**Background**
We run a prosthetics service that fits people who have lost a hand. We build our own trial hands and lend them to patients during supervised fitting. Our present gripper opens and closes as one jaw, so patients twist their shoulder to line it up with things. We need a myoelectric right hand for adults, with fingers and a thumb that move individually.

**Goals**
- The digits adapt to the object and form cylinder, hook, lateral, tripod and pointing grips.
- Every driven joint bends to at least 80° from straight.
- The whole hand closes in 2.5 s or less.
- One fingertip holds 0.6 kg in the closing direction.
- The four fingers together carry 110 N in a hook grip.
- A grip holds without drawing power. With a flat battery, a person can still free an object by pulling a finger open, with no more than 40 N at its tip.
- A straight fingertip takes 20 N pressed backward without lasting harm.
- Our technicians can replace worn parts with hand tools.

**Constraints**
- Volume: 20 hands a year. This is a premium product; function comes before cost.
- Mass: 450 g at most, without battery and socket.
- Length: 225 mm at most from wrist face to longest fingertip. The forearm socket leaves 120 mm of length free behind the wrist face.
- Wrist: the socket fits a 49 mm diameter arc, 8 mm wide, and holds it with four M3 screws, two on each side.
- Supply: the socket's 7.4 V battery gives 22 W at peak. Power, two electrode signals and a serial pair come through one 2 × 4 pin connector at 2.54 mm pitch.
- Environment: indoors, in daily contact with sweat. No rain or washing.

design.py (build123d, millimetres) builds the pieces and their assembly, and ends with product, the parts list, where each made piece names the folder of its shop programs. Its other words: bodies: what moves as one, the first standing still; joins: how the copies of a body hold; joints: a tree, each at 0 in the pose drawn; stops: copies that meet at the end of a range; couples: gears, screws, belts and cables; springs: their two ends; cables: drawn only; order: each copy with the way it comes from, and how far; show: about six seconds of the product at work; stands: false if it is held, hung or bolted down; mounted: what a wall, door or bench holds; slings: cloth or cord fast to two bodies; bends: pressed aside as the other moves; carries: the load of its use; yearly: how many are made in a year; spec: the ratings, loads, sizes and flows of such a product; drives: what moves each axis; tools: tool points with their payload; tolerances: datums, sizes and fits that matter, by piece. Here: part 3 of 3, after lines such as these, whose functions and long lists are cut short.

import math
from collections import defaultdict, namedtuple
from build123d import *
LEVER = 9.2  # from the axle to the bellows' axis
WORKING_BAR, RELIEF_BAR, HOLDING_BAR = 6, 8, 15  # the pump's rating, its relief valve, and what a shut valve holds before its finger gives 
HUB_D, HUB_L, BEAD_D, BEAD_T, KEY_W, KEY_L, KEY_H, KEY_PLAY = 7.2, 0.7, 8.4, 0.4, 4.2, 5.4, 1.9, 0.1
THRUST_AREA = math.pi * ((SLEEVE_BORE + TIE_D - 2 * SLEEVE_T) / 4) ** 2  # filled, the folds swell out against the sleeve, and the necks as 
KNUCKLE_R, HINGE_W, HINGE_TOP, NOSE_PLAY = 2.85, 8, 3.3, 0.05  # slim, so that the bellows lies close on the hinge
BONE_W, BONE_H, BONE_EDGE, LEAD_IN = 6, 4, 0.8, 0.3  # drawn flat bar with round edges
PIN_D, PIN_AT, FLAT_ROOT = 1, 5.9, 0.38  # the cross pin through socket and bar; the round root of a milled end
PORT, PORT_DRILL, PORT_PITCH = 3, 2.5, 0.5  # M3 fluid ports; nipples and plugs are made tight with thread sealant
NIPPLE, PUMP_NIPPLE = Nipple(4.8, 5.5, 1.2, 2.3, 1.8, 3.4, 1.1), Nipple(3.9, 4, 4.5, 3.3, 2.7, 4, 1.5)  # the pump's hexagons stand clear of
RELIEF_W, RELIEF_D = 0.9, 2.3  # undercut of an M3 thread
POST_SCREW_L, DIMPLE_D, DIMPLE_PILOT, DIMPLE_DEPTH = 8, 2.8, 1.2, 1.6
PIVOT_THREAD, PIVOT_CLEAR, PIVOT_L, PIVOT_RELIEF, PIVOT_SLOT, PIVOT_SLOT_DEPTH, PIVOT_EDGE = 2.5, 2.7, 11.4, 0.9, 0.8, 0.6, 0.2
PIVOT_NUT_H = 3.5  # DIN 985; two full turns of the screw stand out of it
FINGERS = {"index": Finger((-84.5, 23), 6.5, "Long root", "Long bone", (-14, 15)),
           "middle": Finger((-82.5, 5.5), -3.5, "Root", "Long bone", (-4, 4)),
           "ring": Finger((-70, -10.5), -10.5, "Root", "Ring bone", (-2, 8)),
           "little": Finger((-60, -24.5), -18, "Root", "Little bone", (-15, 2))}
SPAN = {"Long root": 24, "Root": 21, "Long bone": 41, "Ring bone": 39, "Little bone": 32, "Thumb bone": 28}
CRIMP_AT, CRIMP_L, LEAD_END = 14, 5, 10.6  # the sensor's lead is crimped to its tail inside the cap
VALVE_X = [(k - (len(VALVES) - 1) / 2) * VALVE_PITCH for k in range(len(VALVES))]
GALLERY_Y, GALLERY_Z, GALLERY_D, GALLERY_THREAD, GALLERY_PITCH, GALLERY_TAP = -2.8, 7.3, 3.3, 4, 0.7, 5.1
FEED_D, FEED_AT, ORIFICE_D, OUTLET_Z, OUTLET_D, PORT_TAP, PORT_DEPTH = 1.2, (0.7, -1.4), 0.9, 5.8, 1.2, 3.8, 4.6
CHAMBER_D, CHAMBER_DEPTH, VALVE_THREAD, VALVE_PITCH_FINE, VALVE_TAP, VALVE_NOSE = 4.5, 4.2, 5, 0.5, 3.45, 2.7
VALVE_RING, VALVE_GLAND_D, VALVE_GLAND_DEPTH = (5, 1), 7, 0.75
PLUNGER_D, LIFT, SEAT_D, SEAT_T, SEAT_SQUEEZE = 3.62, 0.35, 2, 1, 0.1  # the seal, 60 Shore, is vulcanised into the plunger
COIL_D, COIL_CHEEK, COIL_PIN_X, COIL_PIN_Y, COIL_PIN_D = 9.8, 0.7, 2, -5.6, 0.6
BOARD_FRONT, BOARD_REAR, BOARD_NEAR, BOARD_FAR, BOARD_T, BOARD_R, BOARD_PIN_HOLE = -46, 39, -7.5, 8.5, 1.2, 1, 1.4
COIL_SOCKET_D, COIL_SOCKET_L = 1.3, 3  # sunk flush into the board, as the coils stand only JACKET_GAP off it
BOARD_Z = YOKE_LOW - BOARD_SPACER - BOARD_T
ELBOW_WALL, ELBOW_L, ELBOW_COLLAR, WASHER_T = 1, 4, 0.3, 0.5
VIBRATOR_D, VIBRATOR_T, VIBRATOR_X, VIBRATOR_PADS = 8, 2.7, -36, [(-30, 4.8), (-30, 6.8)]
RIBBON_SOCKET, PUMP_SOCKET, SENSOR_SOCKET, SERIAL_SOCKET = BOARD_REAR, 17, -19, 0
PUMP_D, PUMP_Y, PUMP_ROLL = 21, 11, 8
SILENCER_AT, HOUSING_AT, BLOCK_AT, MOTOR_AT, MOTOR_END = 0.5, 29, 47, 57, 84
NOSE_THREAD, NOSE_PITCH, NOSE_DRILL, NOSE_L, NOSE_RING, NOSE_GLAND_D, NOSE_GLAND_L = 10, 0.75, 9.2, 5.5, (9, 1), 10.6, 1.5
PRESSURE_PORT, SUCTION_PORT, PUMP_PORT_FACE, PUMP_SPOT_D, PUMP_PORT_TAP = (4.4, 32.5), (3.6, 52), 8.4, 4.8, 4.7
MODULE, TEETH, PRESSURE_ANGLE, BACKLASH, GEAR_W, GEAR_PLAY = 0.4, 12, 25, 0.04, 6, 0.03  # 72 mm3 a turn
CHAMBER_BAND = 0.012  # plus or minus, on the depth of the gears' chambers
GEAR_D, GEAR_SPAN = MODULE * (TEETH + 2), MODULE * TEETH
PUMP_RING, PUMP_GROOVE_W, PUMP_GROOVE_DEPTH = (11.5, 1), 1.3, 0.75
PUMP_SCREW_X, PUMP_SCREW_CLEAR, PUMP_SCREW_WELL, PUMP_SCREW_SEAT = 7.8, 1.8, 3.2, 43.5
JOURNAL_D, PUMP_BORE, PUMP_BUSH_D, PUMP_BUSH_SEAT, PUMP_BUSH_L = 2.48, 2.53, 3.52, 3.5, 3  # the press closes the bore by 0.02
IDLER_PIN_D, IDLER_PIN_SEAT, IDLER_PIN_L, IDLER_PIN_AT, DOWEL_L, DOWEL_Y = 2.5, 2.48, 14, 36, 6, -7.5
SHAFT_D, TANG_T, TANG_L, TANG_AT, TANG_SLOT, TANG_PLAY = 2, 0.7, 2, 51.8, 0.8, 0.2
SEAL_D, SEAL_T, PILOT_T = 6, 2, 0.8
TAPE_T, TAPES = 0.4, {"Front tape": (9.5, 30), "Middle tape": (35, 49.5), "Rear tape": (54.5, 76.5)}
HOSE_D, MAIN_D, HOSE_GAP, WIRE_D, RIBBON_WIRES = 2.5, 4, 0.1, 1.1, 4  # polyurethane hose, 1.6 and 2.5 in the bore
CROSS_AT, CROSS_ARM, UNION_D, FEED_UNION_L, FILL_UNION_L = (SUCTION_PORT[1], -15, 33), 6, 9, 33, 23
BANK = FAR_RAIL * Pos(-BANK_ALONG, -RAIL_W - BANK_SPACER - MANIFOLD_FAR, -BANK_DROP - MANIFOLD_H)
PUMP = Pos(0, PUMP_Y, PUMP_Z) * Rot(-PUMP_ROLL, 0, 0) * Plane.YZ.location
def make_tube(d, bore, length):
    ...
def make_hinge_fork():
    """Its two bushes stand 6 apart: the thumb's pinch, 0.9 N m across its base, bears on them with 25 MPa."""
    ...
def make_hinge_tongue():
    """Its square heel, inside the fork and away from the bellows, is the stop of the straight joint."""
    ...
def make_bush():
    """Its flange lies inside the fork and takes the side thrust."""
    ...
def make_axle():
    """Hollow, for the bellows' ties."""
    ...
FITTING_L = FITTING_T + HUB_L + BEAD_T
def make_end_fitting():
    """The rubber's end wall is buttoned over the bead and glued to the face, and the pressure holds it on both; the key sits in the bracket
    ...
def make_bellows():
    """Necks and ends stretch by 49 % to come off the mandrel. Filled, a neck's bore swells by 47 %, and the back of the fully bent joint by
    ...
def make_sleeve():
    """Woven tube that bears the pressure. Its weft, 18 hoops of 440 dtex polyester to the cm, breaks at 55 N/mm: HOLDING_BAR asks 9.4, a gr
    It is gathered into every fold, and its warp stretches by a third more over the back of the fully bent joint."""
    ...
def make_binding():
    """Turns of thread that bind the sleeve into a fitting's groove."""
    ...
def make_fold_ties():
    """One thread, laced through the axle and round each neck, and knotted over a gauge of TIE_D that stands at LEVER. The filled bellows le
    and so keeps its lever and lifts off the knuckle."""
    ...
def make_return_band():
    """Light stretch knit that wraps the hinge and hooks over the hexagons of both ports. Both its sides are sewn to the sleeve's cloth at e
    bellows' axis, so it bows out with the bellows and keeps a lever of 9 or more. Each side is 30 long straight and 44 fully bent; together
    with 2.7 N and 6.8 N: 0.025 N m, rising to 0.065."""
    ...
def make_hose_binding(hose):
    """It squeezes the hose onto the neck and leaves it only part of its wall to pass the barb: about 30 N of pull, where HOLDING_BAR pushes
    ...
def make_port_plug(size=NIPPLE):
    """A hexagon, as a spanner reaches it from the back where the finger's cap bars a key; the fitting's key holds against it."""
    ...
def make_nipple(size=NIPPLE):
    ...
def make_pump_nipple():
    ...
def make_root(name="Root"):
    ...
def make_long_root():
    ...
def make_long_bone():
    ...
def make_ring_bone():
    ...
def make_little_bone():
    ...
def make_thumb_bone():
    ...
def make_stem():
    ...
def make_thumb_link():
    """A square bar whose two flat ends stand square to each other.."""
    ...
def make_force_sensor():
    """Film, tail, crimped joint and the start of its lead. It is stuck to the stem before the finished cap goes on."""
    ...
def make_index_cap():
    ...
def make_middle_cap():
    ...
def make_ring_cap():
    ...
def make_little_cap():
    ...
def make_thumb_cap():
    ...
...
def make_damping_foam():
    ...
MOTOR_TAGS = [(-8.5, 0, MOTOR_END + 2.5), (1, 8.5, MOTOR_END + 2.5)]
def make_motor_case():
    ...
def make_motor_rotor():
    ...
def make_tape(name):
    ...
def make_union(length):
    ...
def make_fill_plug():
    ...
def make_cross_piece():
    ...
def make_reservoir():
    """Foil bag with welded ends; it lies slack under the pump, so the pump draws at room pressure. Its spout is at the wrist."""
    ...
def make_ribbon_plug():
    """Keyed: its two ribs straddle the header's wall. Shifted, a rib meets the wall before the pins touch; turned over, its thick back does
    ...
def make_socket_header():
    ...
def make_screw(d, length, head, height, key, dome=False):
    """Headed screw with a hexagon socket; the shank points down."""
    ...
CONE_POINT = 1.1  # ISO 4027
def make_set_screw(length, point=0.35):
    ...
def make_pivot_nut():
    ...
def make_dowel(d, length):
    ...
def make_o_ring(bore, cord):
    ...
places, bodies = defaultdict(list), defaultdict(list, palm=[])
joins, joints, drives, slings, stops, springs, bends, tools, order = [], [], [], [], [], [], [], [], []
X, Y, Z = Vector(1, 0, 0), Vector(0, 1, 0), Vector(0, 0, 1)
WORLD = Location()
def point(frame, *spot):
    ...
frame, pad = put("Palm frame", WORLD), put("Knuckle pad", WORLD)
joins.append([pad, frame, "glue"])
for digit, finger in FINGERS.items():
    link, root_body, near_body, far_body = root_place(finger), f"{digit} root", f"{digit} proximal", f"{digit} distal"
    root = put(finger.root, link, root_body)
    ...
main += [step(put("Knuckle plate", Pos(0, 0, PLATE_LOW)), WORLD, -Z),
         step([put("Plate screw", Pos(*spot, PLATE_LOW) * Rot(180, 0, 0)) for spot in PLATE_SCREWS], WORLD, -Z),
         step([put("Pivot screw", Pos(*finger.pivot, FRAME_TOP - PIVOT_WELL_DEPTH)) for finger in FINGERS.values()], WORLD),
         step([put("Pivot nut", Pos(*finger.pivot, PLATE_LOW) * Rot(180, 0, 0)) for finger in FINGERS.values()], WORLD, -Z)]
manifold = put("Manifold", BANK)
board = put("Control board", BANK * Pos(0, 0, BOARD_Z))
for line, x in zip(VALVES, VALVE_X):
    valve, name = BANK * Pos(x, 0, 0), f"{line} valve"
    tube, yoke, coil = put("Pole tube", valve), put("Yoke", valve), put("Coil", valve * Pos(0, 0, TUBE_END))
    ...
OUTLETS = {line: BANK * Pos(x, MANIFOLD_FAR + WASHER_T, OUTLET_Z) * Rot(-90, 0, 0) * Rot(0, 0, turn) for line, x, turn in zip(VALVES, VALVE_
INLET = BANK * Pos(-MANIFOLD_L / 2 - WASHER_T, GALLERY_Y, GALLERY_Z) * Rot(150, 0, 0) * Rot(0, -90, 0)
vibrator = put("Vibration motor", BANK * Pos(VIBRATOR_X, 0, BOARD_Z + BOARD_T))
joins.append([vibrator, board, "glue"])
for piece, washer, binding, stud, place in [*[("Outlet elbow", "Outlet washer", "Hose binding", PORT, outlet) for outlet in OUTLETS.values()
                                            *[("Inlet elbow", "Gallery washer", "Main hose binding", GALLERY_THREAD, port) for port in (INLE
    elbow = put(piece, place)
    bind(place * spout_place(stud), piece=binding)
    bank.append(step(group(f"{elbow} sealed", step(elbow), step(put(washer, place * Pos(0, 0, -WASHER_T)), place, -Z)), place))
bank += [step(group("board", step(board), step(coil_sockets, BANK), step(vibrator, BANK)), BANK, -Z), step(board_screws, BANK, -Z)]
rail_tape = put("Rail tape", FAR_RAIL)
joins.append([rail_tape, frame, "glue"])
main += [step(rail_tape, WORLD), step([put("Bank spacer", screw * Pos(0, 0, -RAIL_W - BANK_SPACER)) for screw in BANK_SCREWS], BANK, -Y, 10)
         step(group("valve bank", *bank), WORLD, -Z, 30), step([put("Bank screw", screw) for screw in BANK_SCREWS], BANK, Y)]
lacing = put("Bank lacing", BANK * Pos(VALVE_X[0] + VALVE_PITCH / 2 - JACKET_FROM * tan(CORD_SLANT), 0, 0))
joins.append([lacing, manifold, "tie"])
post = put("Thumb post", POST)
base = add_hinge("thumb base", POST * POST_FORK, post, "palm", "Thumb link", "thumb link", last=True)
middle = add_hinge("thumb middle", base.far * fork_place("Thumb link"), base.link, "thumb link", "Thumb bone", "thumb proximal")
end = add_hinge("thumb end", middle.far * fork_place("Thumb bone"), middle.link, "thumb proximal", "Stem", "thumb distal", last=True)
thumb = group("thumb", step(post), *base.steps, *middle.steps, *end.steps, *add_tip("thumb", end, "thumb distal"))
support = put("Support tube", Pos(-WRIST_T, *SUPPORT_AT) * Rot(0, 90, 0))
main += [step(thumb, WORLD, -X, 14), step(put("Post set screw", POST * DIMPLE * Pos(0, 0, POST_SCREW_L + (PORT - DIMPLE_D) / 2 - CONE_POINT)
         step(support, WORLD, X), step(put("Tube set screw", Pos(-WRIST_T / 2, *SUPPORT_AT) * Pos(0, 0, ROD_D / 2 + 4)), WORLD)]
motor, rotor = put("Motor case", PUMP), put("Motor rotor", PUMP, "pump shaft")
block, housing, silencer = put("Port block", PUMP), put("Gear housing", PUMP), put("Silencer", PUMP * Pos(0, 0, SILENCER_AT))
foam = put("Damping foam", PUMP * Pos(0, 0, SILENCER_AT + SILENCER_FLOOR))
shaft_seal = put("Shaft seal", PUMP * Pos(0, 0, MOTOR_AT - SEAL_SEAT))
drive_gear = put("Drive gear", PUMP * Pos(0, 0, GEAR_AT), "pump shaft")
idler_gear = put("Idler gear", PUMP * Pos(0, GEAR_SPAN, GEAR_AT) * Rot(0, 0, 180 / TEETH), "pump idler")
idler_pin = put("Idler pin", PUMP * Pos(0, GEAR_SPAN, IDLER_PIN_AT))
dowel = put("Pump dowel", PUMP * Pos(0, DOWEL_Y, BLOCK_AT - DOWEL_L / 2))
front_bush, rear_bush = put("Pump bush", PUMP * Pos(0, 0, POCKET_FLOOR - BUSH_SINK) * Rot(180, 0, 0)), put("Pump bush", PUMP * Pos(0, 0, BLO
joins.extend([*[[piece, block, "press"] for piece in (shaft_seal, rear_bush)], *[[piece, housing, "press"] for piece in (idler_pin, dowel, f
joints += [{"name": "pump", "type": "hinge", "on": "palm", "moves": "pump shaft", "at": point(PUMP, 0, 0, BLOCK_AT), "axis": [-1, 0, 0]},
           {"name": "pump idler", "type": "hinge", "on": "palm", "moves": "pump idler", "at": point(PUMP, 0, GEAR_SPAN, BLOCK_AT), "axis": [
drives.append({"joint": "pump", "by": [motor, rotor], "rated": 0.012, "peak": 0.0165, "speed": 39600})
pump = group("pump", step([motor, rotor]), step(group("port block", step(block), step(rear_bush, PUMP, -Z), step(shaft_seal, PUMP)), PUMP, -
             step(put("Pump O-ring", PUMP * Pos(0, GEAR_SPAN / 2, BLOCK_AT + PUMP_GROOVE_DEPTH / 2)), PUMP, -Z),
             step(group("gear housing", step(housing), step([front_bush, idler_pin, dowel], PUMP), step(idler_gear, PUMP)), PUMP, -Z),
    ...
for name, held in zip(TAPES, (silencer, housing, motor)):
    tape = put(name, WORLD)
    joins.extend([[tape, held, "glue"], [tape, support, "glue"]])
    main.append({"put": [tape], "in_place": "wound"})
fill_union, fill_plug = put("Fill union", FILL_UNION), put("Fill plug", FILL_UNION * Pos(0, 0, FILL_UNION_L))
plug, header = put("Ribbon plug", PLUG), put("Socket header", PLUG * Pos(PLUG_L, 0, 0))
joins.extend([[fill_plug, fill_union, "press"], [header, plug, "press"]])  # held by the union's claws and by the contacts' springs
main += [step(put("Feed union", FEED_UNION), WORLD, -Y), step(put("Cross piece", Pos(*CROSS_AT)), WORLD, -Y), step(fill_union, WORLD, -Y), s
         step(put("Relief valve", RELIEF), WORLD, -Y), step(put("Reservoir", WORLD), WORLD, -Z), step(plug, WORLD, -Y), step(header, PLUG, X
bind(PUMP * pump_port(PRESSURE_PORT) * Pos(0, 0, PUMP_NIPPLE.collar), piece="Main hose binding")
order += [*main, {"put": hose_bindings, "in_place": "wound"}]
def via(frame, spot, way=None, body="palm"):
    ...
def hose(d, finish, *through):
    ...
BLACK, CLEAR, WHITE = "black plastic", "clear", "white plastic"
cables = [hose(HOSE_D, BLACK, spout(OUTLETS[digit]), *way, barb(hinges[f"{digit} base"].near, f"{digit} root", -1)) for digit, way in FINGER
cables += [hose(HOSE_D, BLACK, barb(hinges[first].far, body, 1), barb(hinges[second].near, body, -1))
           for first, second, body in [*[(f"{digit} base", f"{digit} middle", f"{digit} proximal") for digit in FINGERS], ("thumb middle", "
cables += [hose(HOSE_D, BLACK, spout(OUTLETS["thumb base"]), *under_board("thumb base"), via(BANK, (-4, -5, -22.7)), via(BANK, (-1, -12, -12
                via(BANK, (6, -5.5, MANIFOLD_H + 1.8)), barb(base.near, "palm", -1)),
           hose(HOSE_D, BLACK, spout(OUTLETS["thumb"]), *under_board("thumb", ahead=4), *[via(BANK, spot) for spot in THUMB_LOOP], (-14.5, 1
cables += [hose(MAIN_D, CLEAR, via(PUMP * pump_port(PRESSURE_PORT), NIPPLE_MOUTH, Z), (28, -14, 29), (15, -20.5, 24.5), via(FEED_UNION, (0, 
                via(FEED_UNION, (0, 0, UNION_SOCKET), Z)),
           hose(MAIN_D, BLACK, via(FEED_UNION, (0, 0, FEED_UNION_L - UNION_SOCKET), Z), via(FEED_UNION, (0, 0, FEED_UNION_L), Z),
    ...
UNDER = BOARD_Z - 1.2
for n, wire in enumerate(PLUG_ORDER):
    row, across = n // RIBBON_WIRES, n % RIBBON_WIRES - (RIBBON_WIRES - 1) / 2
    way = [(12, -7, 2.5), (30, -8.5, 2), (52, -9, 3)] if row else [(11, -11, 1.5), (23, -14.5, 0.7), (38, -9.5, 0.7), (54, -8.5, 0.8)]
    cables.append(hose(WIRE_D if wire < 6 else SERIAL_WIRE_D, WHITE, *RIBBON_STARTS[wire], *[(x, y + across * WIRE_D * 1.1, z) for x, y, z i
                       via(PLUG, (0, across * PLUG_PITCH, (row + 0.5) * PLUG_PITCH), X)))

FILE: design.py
for k, (tag, (y, z)) in enumerate(zip(MOTOR_TAGS, ((5.6, 36.9), (6.8, 37.1)))):
    cables.append(hose(WIRE_D, BLACK, via(BANK, (PUMP_SOCKET + 1.5 * (0.5 - k), BOARD_FAR, UNDER), Y), (-17, 20 + k, 10), (-6, 11 + k, 14.5), (-2, -1, 21 + k), (3, -3, 29 + k),
                       (6.5, 2.5 + k, 35.5 + k / 2), via(WORLD, (12, y, z), X), via(WORLD, (45, y, z), X), via(WORLD, (78, y, z), X),
                       *([(86.5, 7.5, 37.5)] if k else [(84, 1.5, 34)]), via(PUMP, tag)))
cables += [hose(0.6, BLACK, via(BANK, (VIBRATOR_X + k, VIBRATOR_D / 2, BOARD_Z + BOARD_T + 0.6)), via(BANK, (*pad_at, BOARD_Z + BOARD_T + 0.3)))
           for k, pad_at in zip((1, 0), VIBRATOR_PADS)]
cables += [hose(WIRE_D, BLACK, via(BANK, (SENSOR_SOCKET, BOARD_FAR, UNDER), Y), (-54, 25.5, 10), (-38, 27, 18), (-31, 35, 30), (-30, 43, 47),
                via(middle.near, (3, -9.5, -3), body="thumb link"), via(middle.far, (8, 9.5, -3), body="thumb proximal"), via(end.near, (3, -9.5, -2), body="thumb proximal"),
                via(end.far, (3, 8, 4), body="thumb distal"), via(end.far, (7.5, 3.5, 5.2), body="thumb distal"), via(end.far, (LEAD_END + 0.5, 0, BONE_H / 2 + WIRE_D), body="thumb distal"))]


# ---------------------------------------------------------------- the show

LINES = {**{digit: [f"{digit} base", f"{digit} middle"] for digit in FINGERS}, "thumb base": ["thumb base"], "thumb": ["thumb middle", "thumb end"]}
SWEPT = THRUST_AREA * LEVER / (MODULE ** 2 * TEETH * GEAR_W)  # degrees of the pump to one of a joint
PRIMING = 5000  # degrees of the pump that squeeze the silencer's foam, 1 ml
show, bent = [], dict.fromkeys(LINES, 0)


def pumped():
    return round(SWEPT * sum(angle * len(LINES[line]) for line, angle in bent.items()))


def valves(lines, seconds=0.05):
    show.append({"move": {f"{line} valve": LIFT * (line in lines) for line in LINES}, "seconds": seconds})

def stroke(seconds, angles, tighten=False):
    """The valves of these lines open and the others shut; the pump then fills or empties their bellows. To tighten a grip, it brings the gallery up first."""
    if tighten:
        show.append({"move": {"pump": pumped() + PRIMING}, "seconds": 0.15})
    valves(angles)
    bent.update(angles)
    show.append({"move": {"pump": pumped() + PRIMING * tighten, **{joint: angle for line, angle in angles.items() for joint in LINES[line]}}, "seconds": seconds})


stroke(1.1, {"little": 60})
stroke(1, {"ring": 53})
stroke(0.9, {"middle": 50, "thumb base": 34})
stroke(0.8, {"index": 44, "thumb": 18})
valves([], 0.2)
stroke(0.3, {"index": 49, "thumb": 22}, tighten=True)
valves([], 0.3)
stroke(1.4, dict.fromkeys(LINES, 0))

if __name__ == "__main__":
    def copies(name, piece):
        return [place * piece for place in places[name]]

    assembly = Compound(children=[
        *copies("Palm frame", make_palm_frame()),  # Palm frame
        *copies("Knuckle pad", make_knuckle_pad()),  # Knuckle pad
        *copies("Knuckle plate", make_knuckle_plate()),  # Knuckle plate
        *copies("Plate screw", make_screw(3, 6, 5.7, 1.65, 2, dome=True)),  # Plate screw
        *copies("Pivot screw", make_pivot_screw()),  # Pivot screw
        *copies("Pivot nut", make_pivot_nut()),  # Pivot nut
        *copies("Rail tape", make_rail_tape()),  # Rail tape
        *copies("Thumb post", make_thumb_post()),  # Thumb post
        *copies("Post set screw", make_set_screw(POST_SCREW_L, CONE_POINT)),  # Post set screw
        *copies("Support tube", make_support_tube()),  # Support tube
        *copies("Tube set screw", make_set_screw(4)),  # Tube set screw
        *copies("Hinge fork", make_hinge_fork()),  # Hinge fork
        *copies("Hinge tongue", make_hinge_tongue()),  # Hinge tongue
        *copies("Thumb link", make_thumb_link()),  # Thumb link
        *copies("Bush", make_bush()),  # Bush
        *copies("Axle", make_axle()),  # Axle
        *copies("End fitting", make_end_fitting()),  # End fitting
        *copies("Bellows", make_bellows()),  # Bellows
        *copies("Sleeve", make_sleeve()),  # Sleeve
        *copies("Binding", make_binding()),  # Binding
        *copies("Fold ties", make_fold_ties()),  # Fold ties
        *copies("Return band", make_return_band()),  # Return band
        *copies("Nipple", make_nipple()),  # Nipple
        *copies("Port plug", make_port_plug()),  # Port plug
        *copies("Hose binding", make_hose_binding(HOSE_D)),  # Hose binding
        *copies("Main hose binding", make_hose_binding(MAIN_D)),  # Main hose binding
        *copies("Cross pin", make_dowel(PIN_D, HINGE_W)),  # Cross pin
        *copies("Long root", make_long_root()),  # Long root
        *copies("Root", make_root()),  # Root
        *copies("Long bone", make_long_bone()),  # Long bone
        *copies("Ring bone", make_ring_bone()),  # Ring bone
        *copies("Little bone", make_little_bone()),  # Little bone
        *copies("Thumb bone", make_thumb_bone()),  # Thumb bone
        *copies("Stem", make_stem()),  # Stem
        *copies("Index cap", make_index_cap()),  # Index cap
        *copies("Middle cap", make_middle_cap()),  # Middle cap
        *copies("Ring cap", make_ring_cap()),  # Ring cap
        *copies("Little cap", make_little_cap()),  # Little cap
        *copies("Thumb cap", make_thumb_cap()),  # Thumb cap
        *copies("Force sensor", make_force_sensor()),  # Force sensor
        *copies("Manifold", make_manifold()),  # Manifold
        *copies("Pole tube", make_pole_tube()),  # Pole tube
        *copies("Valve O-ring", make_o_ring(*VALVE_RING)),  # Valve O-ring
        *copies("Plunger", make_plunger()),  # Plunger
        *copies("Valve seal", make_valve_seal()),  # Valve seal
        *copies("Valve spring", make_valve_spring()),  # Valve spring
        *copies("Yoke", make_yoke()),  # Yoke
        *copies("Coil", make_coil()),  # Coil
        *copies("Coil socket", make_tube(COIL_SOCKET_D, COIL_PIN_D, COIL_SOCKET_L)),  # Coil socket
        *copies("Yoke screw", make_screw(2, 4, 4, 1.6, 1.5, dome=True)),  # Yoke screw
        *copies("Outlet elbow", make_elbow()),  # Outlet elbow
        *copies("Inlet elbow", make_elbow(GALLERY_THREAD, PUMP_NIPPLE)),  # Inlet elbow
        *copies("Relief valve", make_relief_valve()),  # Relief valve
        *copies("Outlet washer", make_sealing_washer(PORT)),  # Outlet washer
        *copies("Gallery washer", make_sealing_washer(GALLERY_THREAD)),  # Gallery washer
        *copies("Bank spacer", make_bank_spacer()),  # Bank spacer
        *copies("Bank screw", make_screw(2, 14, 3.8, 2, 1.5)),  # Bank screw
        *copies("Bank lacing", make_bank_lacing()),  # Bank lacing
        *copies("Control board", make_control_board()),  # Control board
        *copies("Board spacer", make_board_spacer()),  # Board spacer
        *copies("Board screw", make_screw(2, 8, 4, 1.6, 1.5, dome=True)),  # Board screw
        *copies("Vibration motor", make_tube(VIBRATOR_D, 0, VIBRATOR_T)),  # Vibration motor
        *copies("Gear housing", make_gear_housing()),  # Gear housing
        *copies("Port block", make_port_block()),  # Port block
        *copies("Drive gear", make_drive_gear()),  # Drive gear
        *copies("Idler gear", make_idler_gear()),  # Idler gear
        *copies("Idler pin", make_dowel(IDLER_PIN_D, IDLER_PIN_L)),  # Idler pin
        *copies("Pump dowel", make_dowel(IDLER_PIN_D, DOWEL_L)),  # Pump dowel
        *copies("Pump bush", make_pump_bush()),  # Pump bush
        *copies("Pump O-ring", make_o_ring(*PUMP_RING)),  # Pump O-ring
        *copies("Shaft seal", make_tube(SEAL_D, SHAFT_D, SEAL_T)),  # Shaft seal
        *copies("Pump screw", make_screw(1.6, 16, 3, 1.6, 1.5)),  # Pump screw
        *copies("Pump nipple", make_pump_nipple()),  # Pump nipple
        *copies("Silencer", make_silencer()),  # Silencer
        *copies("Silencer O-ring", make_o_ring(*NOSE_RING)),  # Silencer O-ring
        *copies("Damping foam", make_damping_foam()),  # Damping foam
        *copies("Motor case", make_motor_case()),  # Motor case
        *copies("Motor rotor", make_motor_rotor()),  # Motor rotor
        *copies("Front tape", make_tape("Front tape")),  # Front tape
        *copies("Middle tape", make_tape("Middle tape")),  # Middle tape
        *copies("Rear tape", make_tape("Rear tape")),  # Rear tape
        *copies("Feed union", make_union(FEED_UNION_L)),  # Feed union
        *copies("Fill union", make_union(FILL_UNION_L)),  # Fill union
        *copies("Fill plug", make_fill_plug()),  # Fill plug
        *copies("Cross piece", make_cross_piece()),  # Cross piece
        *copies("Reservoir", make_reservoir()),  # Reservoir
        *copies("Ribbon plug", make_ribbon_plug()),  # Ribbon plug
        *copies("Socket header", make_socket_header()),  # Socket header
    ])


def made(material, finish, *names, **more):
    return {name: {"folder": name.lower().replace(" ", "_"), "material": material, "finish": finish, **more} for name in names}


def bought(what, material, finish, grams, **more):
    return {"bought": what, "material": material, "finish": finish, "grams": grams, **more}


def thread(d, pitch, start, end, male=True):
    return {"male": male, "d": d, "pitch": pitch, "from": list(start), "to": list(end)}


def port_thread(spot):
    return thread(PORT, PORT_PITCH, point(pump_port(spot), 0, 0, 0), point(pump_port(spot), 0, 0, -PUMP_PORT_TAP), False)


ANODISED = "#c4c7ca anodised"  # clear; gear chambers, fits and threads are masked
PINK, MOTOR = "#c9707a rubber", "DC motor 7.4 V 8 W, 1.2 ohm, with thermal cut-out, 21 x 27, shaft 2 x 5 with a tang"
SMALL_STUD, LARGE_STUD = ([thread(d, pitch, (0, 0, 0), (0, 0, -d - WASHER_T))] for d, pitch in ((PORT, PORT_PITCH), (GALLERY_THREAD, GALLERY_PITCH)))
product = {
    "name": "Hydraulic hand prosthesis, open build",
    "yearly": 20,
    "pieces": {
        **made("aluminium 6061-T6", ANODISED, "Support tube"),
        **made("aluminium 6061-T6", ANODISED, "Silencer", threads=[thread(NOSE_THREAD, NOSE_PITCH, (0, 0, SILENCER_L - NOSE_GLAND_L), (0, 0, SILENCER_L - NOSE_L), False)]),
        **made("aluminium 6061-T6", ANODISED, "Gear housing", threads=[port_thread(PRESSURE_PORT), thread(NOSE_THREAD, NOSE_PITCH, (0, 0, NOSE_AT), (0, 0, HOUSING_AT - NOSE_GLAND_L))]),
        **made("aluminium 6061-T6", ANODISED, "Port block", threads=[port_thread(SUCTION_PORT)]),
        **made("aluminium 7075-T6", ANODISED, "Palm frame", *SPAN, "Stem", "Knuckle plate"),
        **made("aluminium 7075-T6", "#151517 anodised", "Hinge fork", "Hinge tongue", "Thumb link"),
        **made("aluminium 6061-T6", "#151517 anodised", "Manifold",
               threads=[thread(VALVE_THREAD, VALVE_PITCH_FINE, (x, 0, VALVE_GLAND_DEPTH), (x, 0, VALVE_TAP), False) for x in VALVE_X]),
        **made("stainless steel 420", "stainless steel", "Thumb post", "Drive gear"),
        **made("stainless steel 303", "stainless steel", "Pivot screw", "Axle"),
        **made("stainless steel 430", "stainless steel", "Pole tube", threads=[thread(VALVE_THREAD, VALVE_PITCH_FINE, (0, 0, RELIEF_W), (0, 0, VALVE_NOSE))]),
        **made("stainless steel 430", "stainless steel", "Plunger"),
        **made("stainless steel 304", "stainless steel", "Valve spring"),
        **made("steel DC01", "nickel", "Yoke"),
        **made("phosphor bronze", "bronze", "Bush", "Pump bush", "Idler gear"),
        **made("brass C360", "nickel", "Nipple", "Port plug", threads=[thread(PORT, PORT_PITCH, (0, 0, -RELIEF_W), (0, 0, -NIPPLE.thread))]),
        **made("brass C360", "nickel", "Pump nipple", threads=[thread(PORT, PORT_PITCH, (0, 0, -RELIEF_W), (0, 0, -PUMP_NIPPLE.thread))]),
        **made("aluminium 6061-T6", ANODISED, "End fitting", threads=[thread(PORT, PORT_PITCH, (0, 0, -KEY_H), (0, 0, FITTING_L), False)]),
        **made("rubber NBR", "#b8a57c rubber", "Bellows"),
        **made("rubber NBR", "black rubber", "Valve seal"),
        **made("fabric", "#141414 fabric", "Return band"),
        **made("silicone", PINK, "Knuckle pad", "Index cap", "Middle cap", "Ring cap", "Little cap", "Thumb cap"),
        **made("foam", "dark grey foam", "Damping foam"),
        **made("FR4", "blue", "Control board"),
        "Plate screw": {"bought": "ISO7380 M3x6", "finish": "stainless steel"},
        "Pivot nut": bought("nylon-insert lock nut DIN 985 M2.5", "stainless steel 304", "stainless steel", 0.3,
                            threads=[thread(PIVOT_THREAD, 0.45, (0, 0, 0), (0, 0, PIVOT_NUT_H), False)]),
        "Post set screw": bought("cone-point set screw ISO 4027 M3 x 8", "alloy steel 42CrMo4", "nickel", 0.3,
                                 threads=[thread(PORT, PORT_PITCH, (0, 0, 0), (0, 0, CONE_POINT - POST_SCREW_L))]),
        "Tube set screw": {"bought": "ISO4026 M3x4", "finish": "stainless steel"},
        "Yoke screw": {"bought": "ISO7045 M2x4"},
        "Board screw": {"bought": "ISO7045 M2x8"},
        "Bank screw": {"bought": "ISO4762 M2x14", "finish": "stainless steel"},
        "Pump screw": {"bought": "ISO4762 M1.6x16", "finish": "stainless steel"},
        "Pump dowel": {"bought": "ISO2338 2.5x6", "material": "stainless steel 420"},
        "Idler pin": bought("hardened and ground dowel pin ISO 8734 2.5 x 14", "stainless steel 420", "stainless steel", 0.5),
        "Valve O-ring": {"bought": "ORING 5x1", "material": "rubber NBR"},
        "Pump O-ring": {"bought": "ORING 11.5x1", "material": "rubber NBR"},
        "Silencer O-ring": {"bought": "ORING 9x1", "material": "rubber NBR"},
        "Cross pin": bought("spring pin ISO 8752 1 x 8", "stainless steel 420", "stainless steel", 0.04),
        "Sleeve": bought("woven tube 12.5 mm, 30 long, 150 g/m2: high-tenacity polyester weft of 55 N/mm, stretch warp", "fabric", "#cfc3a2 fabric", 0.17),
        "Hose binding": bought("black stainless lockwire 0.3 mm, five turns on 2.5 mm hose, twisted", "stainless steel 304", "blackened steel", 0.03),
        "Main hose binding": bought("black stainless lockwire 0.3 mm, five turns on 4 mm hose, twisted", "stainless steel 304", "blackened steel", 0.04),
        "Binding": bought("braided PE thread 0.3 mm, 250 N, four turns", "fabric", "#e6e2d6 fabric", 0.01),
        "Fold ties": bought("braided PE thread 0.3 mm, 250 N, laced and knotted", "fabric", "#e6e2d6 fabric", 0.02),
        "Bank lacing": bought("polyester lacing cord 0.5 mm, knotted", "fabric", "#e6e2d6 fabric", 0.02),
        "Force sensor": bought("film force sensor 5 mm, 20 N, with crimped lead and plug", "PET", "green plastic", 0.1),
        "Coil": bought("solenoid coil 7.4 V, 12 ohm, 4.6 W to pull in and 0.3 W held, moulded over, with two pins", "copper", "#38140f plastic", 2.6),
        "Coil socket": bought("sunk socket contact for a 0.6 mm pin, soldered into the board", "brass C360", "nickel", 0.03),
        "Outlet elbow": bought("swivel elbow M3, barb for 2.5 mm hose", "brass C360", "dark grey paint", 0.7, threads=SMALL_STUD),
        "Inlet elbow": bought("swivel elbow M4, barb for 4 mm hose", "brass C360", "nickel", 1.1, threads=LARGE_STUD),
        "Relief valve": bought(f"in-line relief valve {RELIEF_BAR} bar, barbs and union nuts for 4 mm hose", "PA6", CLEAR, 0.8),
        "Outlet washer": bought("captive sealing washer M3, 5 x 0.5", "PA6", BLACK, 0.01),
        "Gallery washer": bought("captive sealing washer M4, 6 x 0.5", "PA6", BLACK, 0.01),
        "Bank spacer": bought("spacer 4 x 2.2 x 7.5", "aluminium 6061-T6", "#151517 paint", 0.2),
        "Board spacer": bought("spacer 4 x 2.2 x 2", "PA6", BLACK, 0.02),
        "Vibration motor": bought("coin vibration motor 8 x 2.7, 3 V", "steel DC01", "nickel", 0.7),
        "Shaft seal": bought("rotary lip seal 2 x 6 x 2", "rubber FKM", "black rubber", 0.1),
        "Motor case": bought(MOTOR, "steel DC01", "nickel", 30, threads=[thread(1.6, 0.35, (x, 0, MOTOR_AT), (x, 0, MOTOR_AT + 3.5), False) for x in (-PUMP_SCREW_X, PUMP_SCREW_X)]),
        "Motor rotor": bought(MOTOR, "stainless steel 420", "stainless steel", 10),
        **{name: bought("PVC tape, wound twice", "PVC", "#222426 plastic", 0.7) for name in TAPES},
        "Rail tape": bought("PVC tape strip", "PVC", "#18181c plastic", 0.1),
        "Feed union": bought("push-in union for 4 mm hose", "PBT-GF30", BLACK, 3.5),
        "Fill union": bought("miniature push-in union for 4 mm hose", "PBT-GF30", BLACK, 2.5),
        "Fill plug": bought("blanking plug for a 4 mm push-in fitting", "PA6", "#8c1c24 plastic", 0.2),
        "Cross piece": bought("barbed cross for 4 mm hose", "PP", "#d8ccc8 plastic", 0.3),
        "Reservoir": bought("polyurethane foil bag 25 ml with one port, filled with oil", "TPU", CLEAR, 23),
        "Ribbon plug": bought("crimp socket housing 2 x 4, 2.54 mm, with polarising ribs", "PBT-GF30", BLACK, 0.8),
        "Socket header": bought("pin header 2 x 4, 2.54 mm, with polarising wall", "PBT-GF30", WHITE, 0.5),
    },
    "bodies": dict(bodies),
    "joins": joins,
    "joints": joints,
    "stops": stops,
    "couples": [{"follows": "pump idler", "drive": "pump", "ratio": -1, "between": [idler_gear, drive_gear]}],
    "drives": drives,
    "tools": tools,
    "slings": slings,
    "bends": bends,
    "springs": springs,
    "cables": cables,
    "order": order,
    "show": show,
    "carries": [{"on": [f"Stem-{k + 1}" for k in range(len(FINGERS))], "newtons": 110, "way": [-1, 0, 0]}],
    "stands": False,
    "mounted": [frame],
    # One cutter finishes the housing's joint face and the floor of its chambers in one set-up.
    "tolerances": {"Gear housing": {"datums": [[0, -PUMP_D / 4, BLOCK_AT], [0, 0, POCKET_FLOOR - PUMP_BUSH_L / 2]],
                                    "features": [{"at": [0, -GEAR_SPAN / 2, POCKET_FLOOR], "place": CHAMBER_BAND}]}},
    "spec": {"grams": 353, "volts": 7.4, "watts": 22, "loads": [{"in": manifold, "bar": HOLDING_BAR}],
             "flows": [{"of": "oil", "bar": WORKING_BAR, "in": point(INLET, 0, 0, -1), "out": point(OUTLETS["index"], 0, 0, -1),
                        "open": {"index valve": LIFT}, "shut": {"index valve": 0}, "bore": ORIFICE_D}]},
}
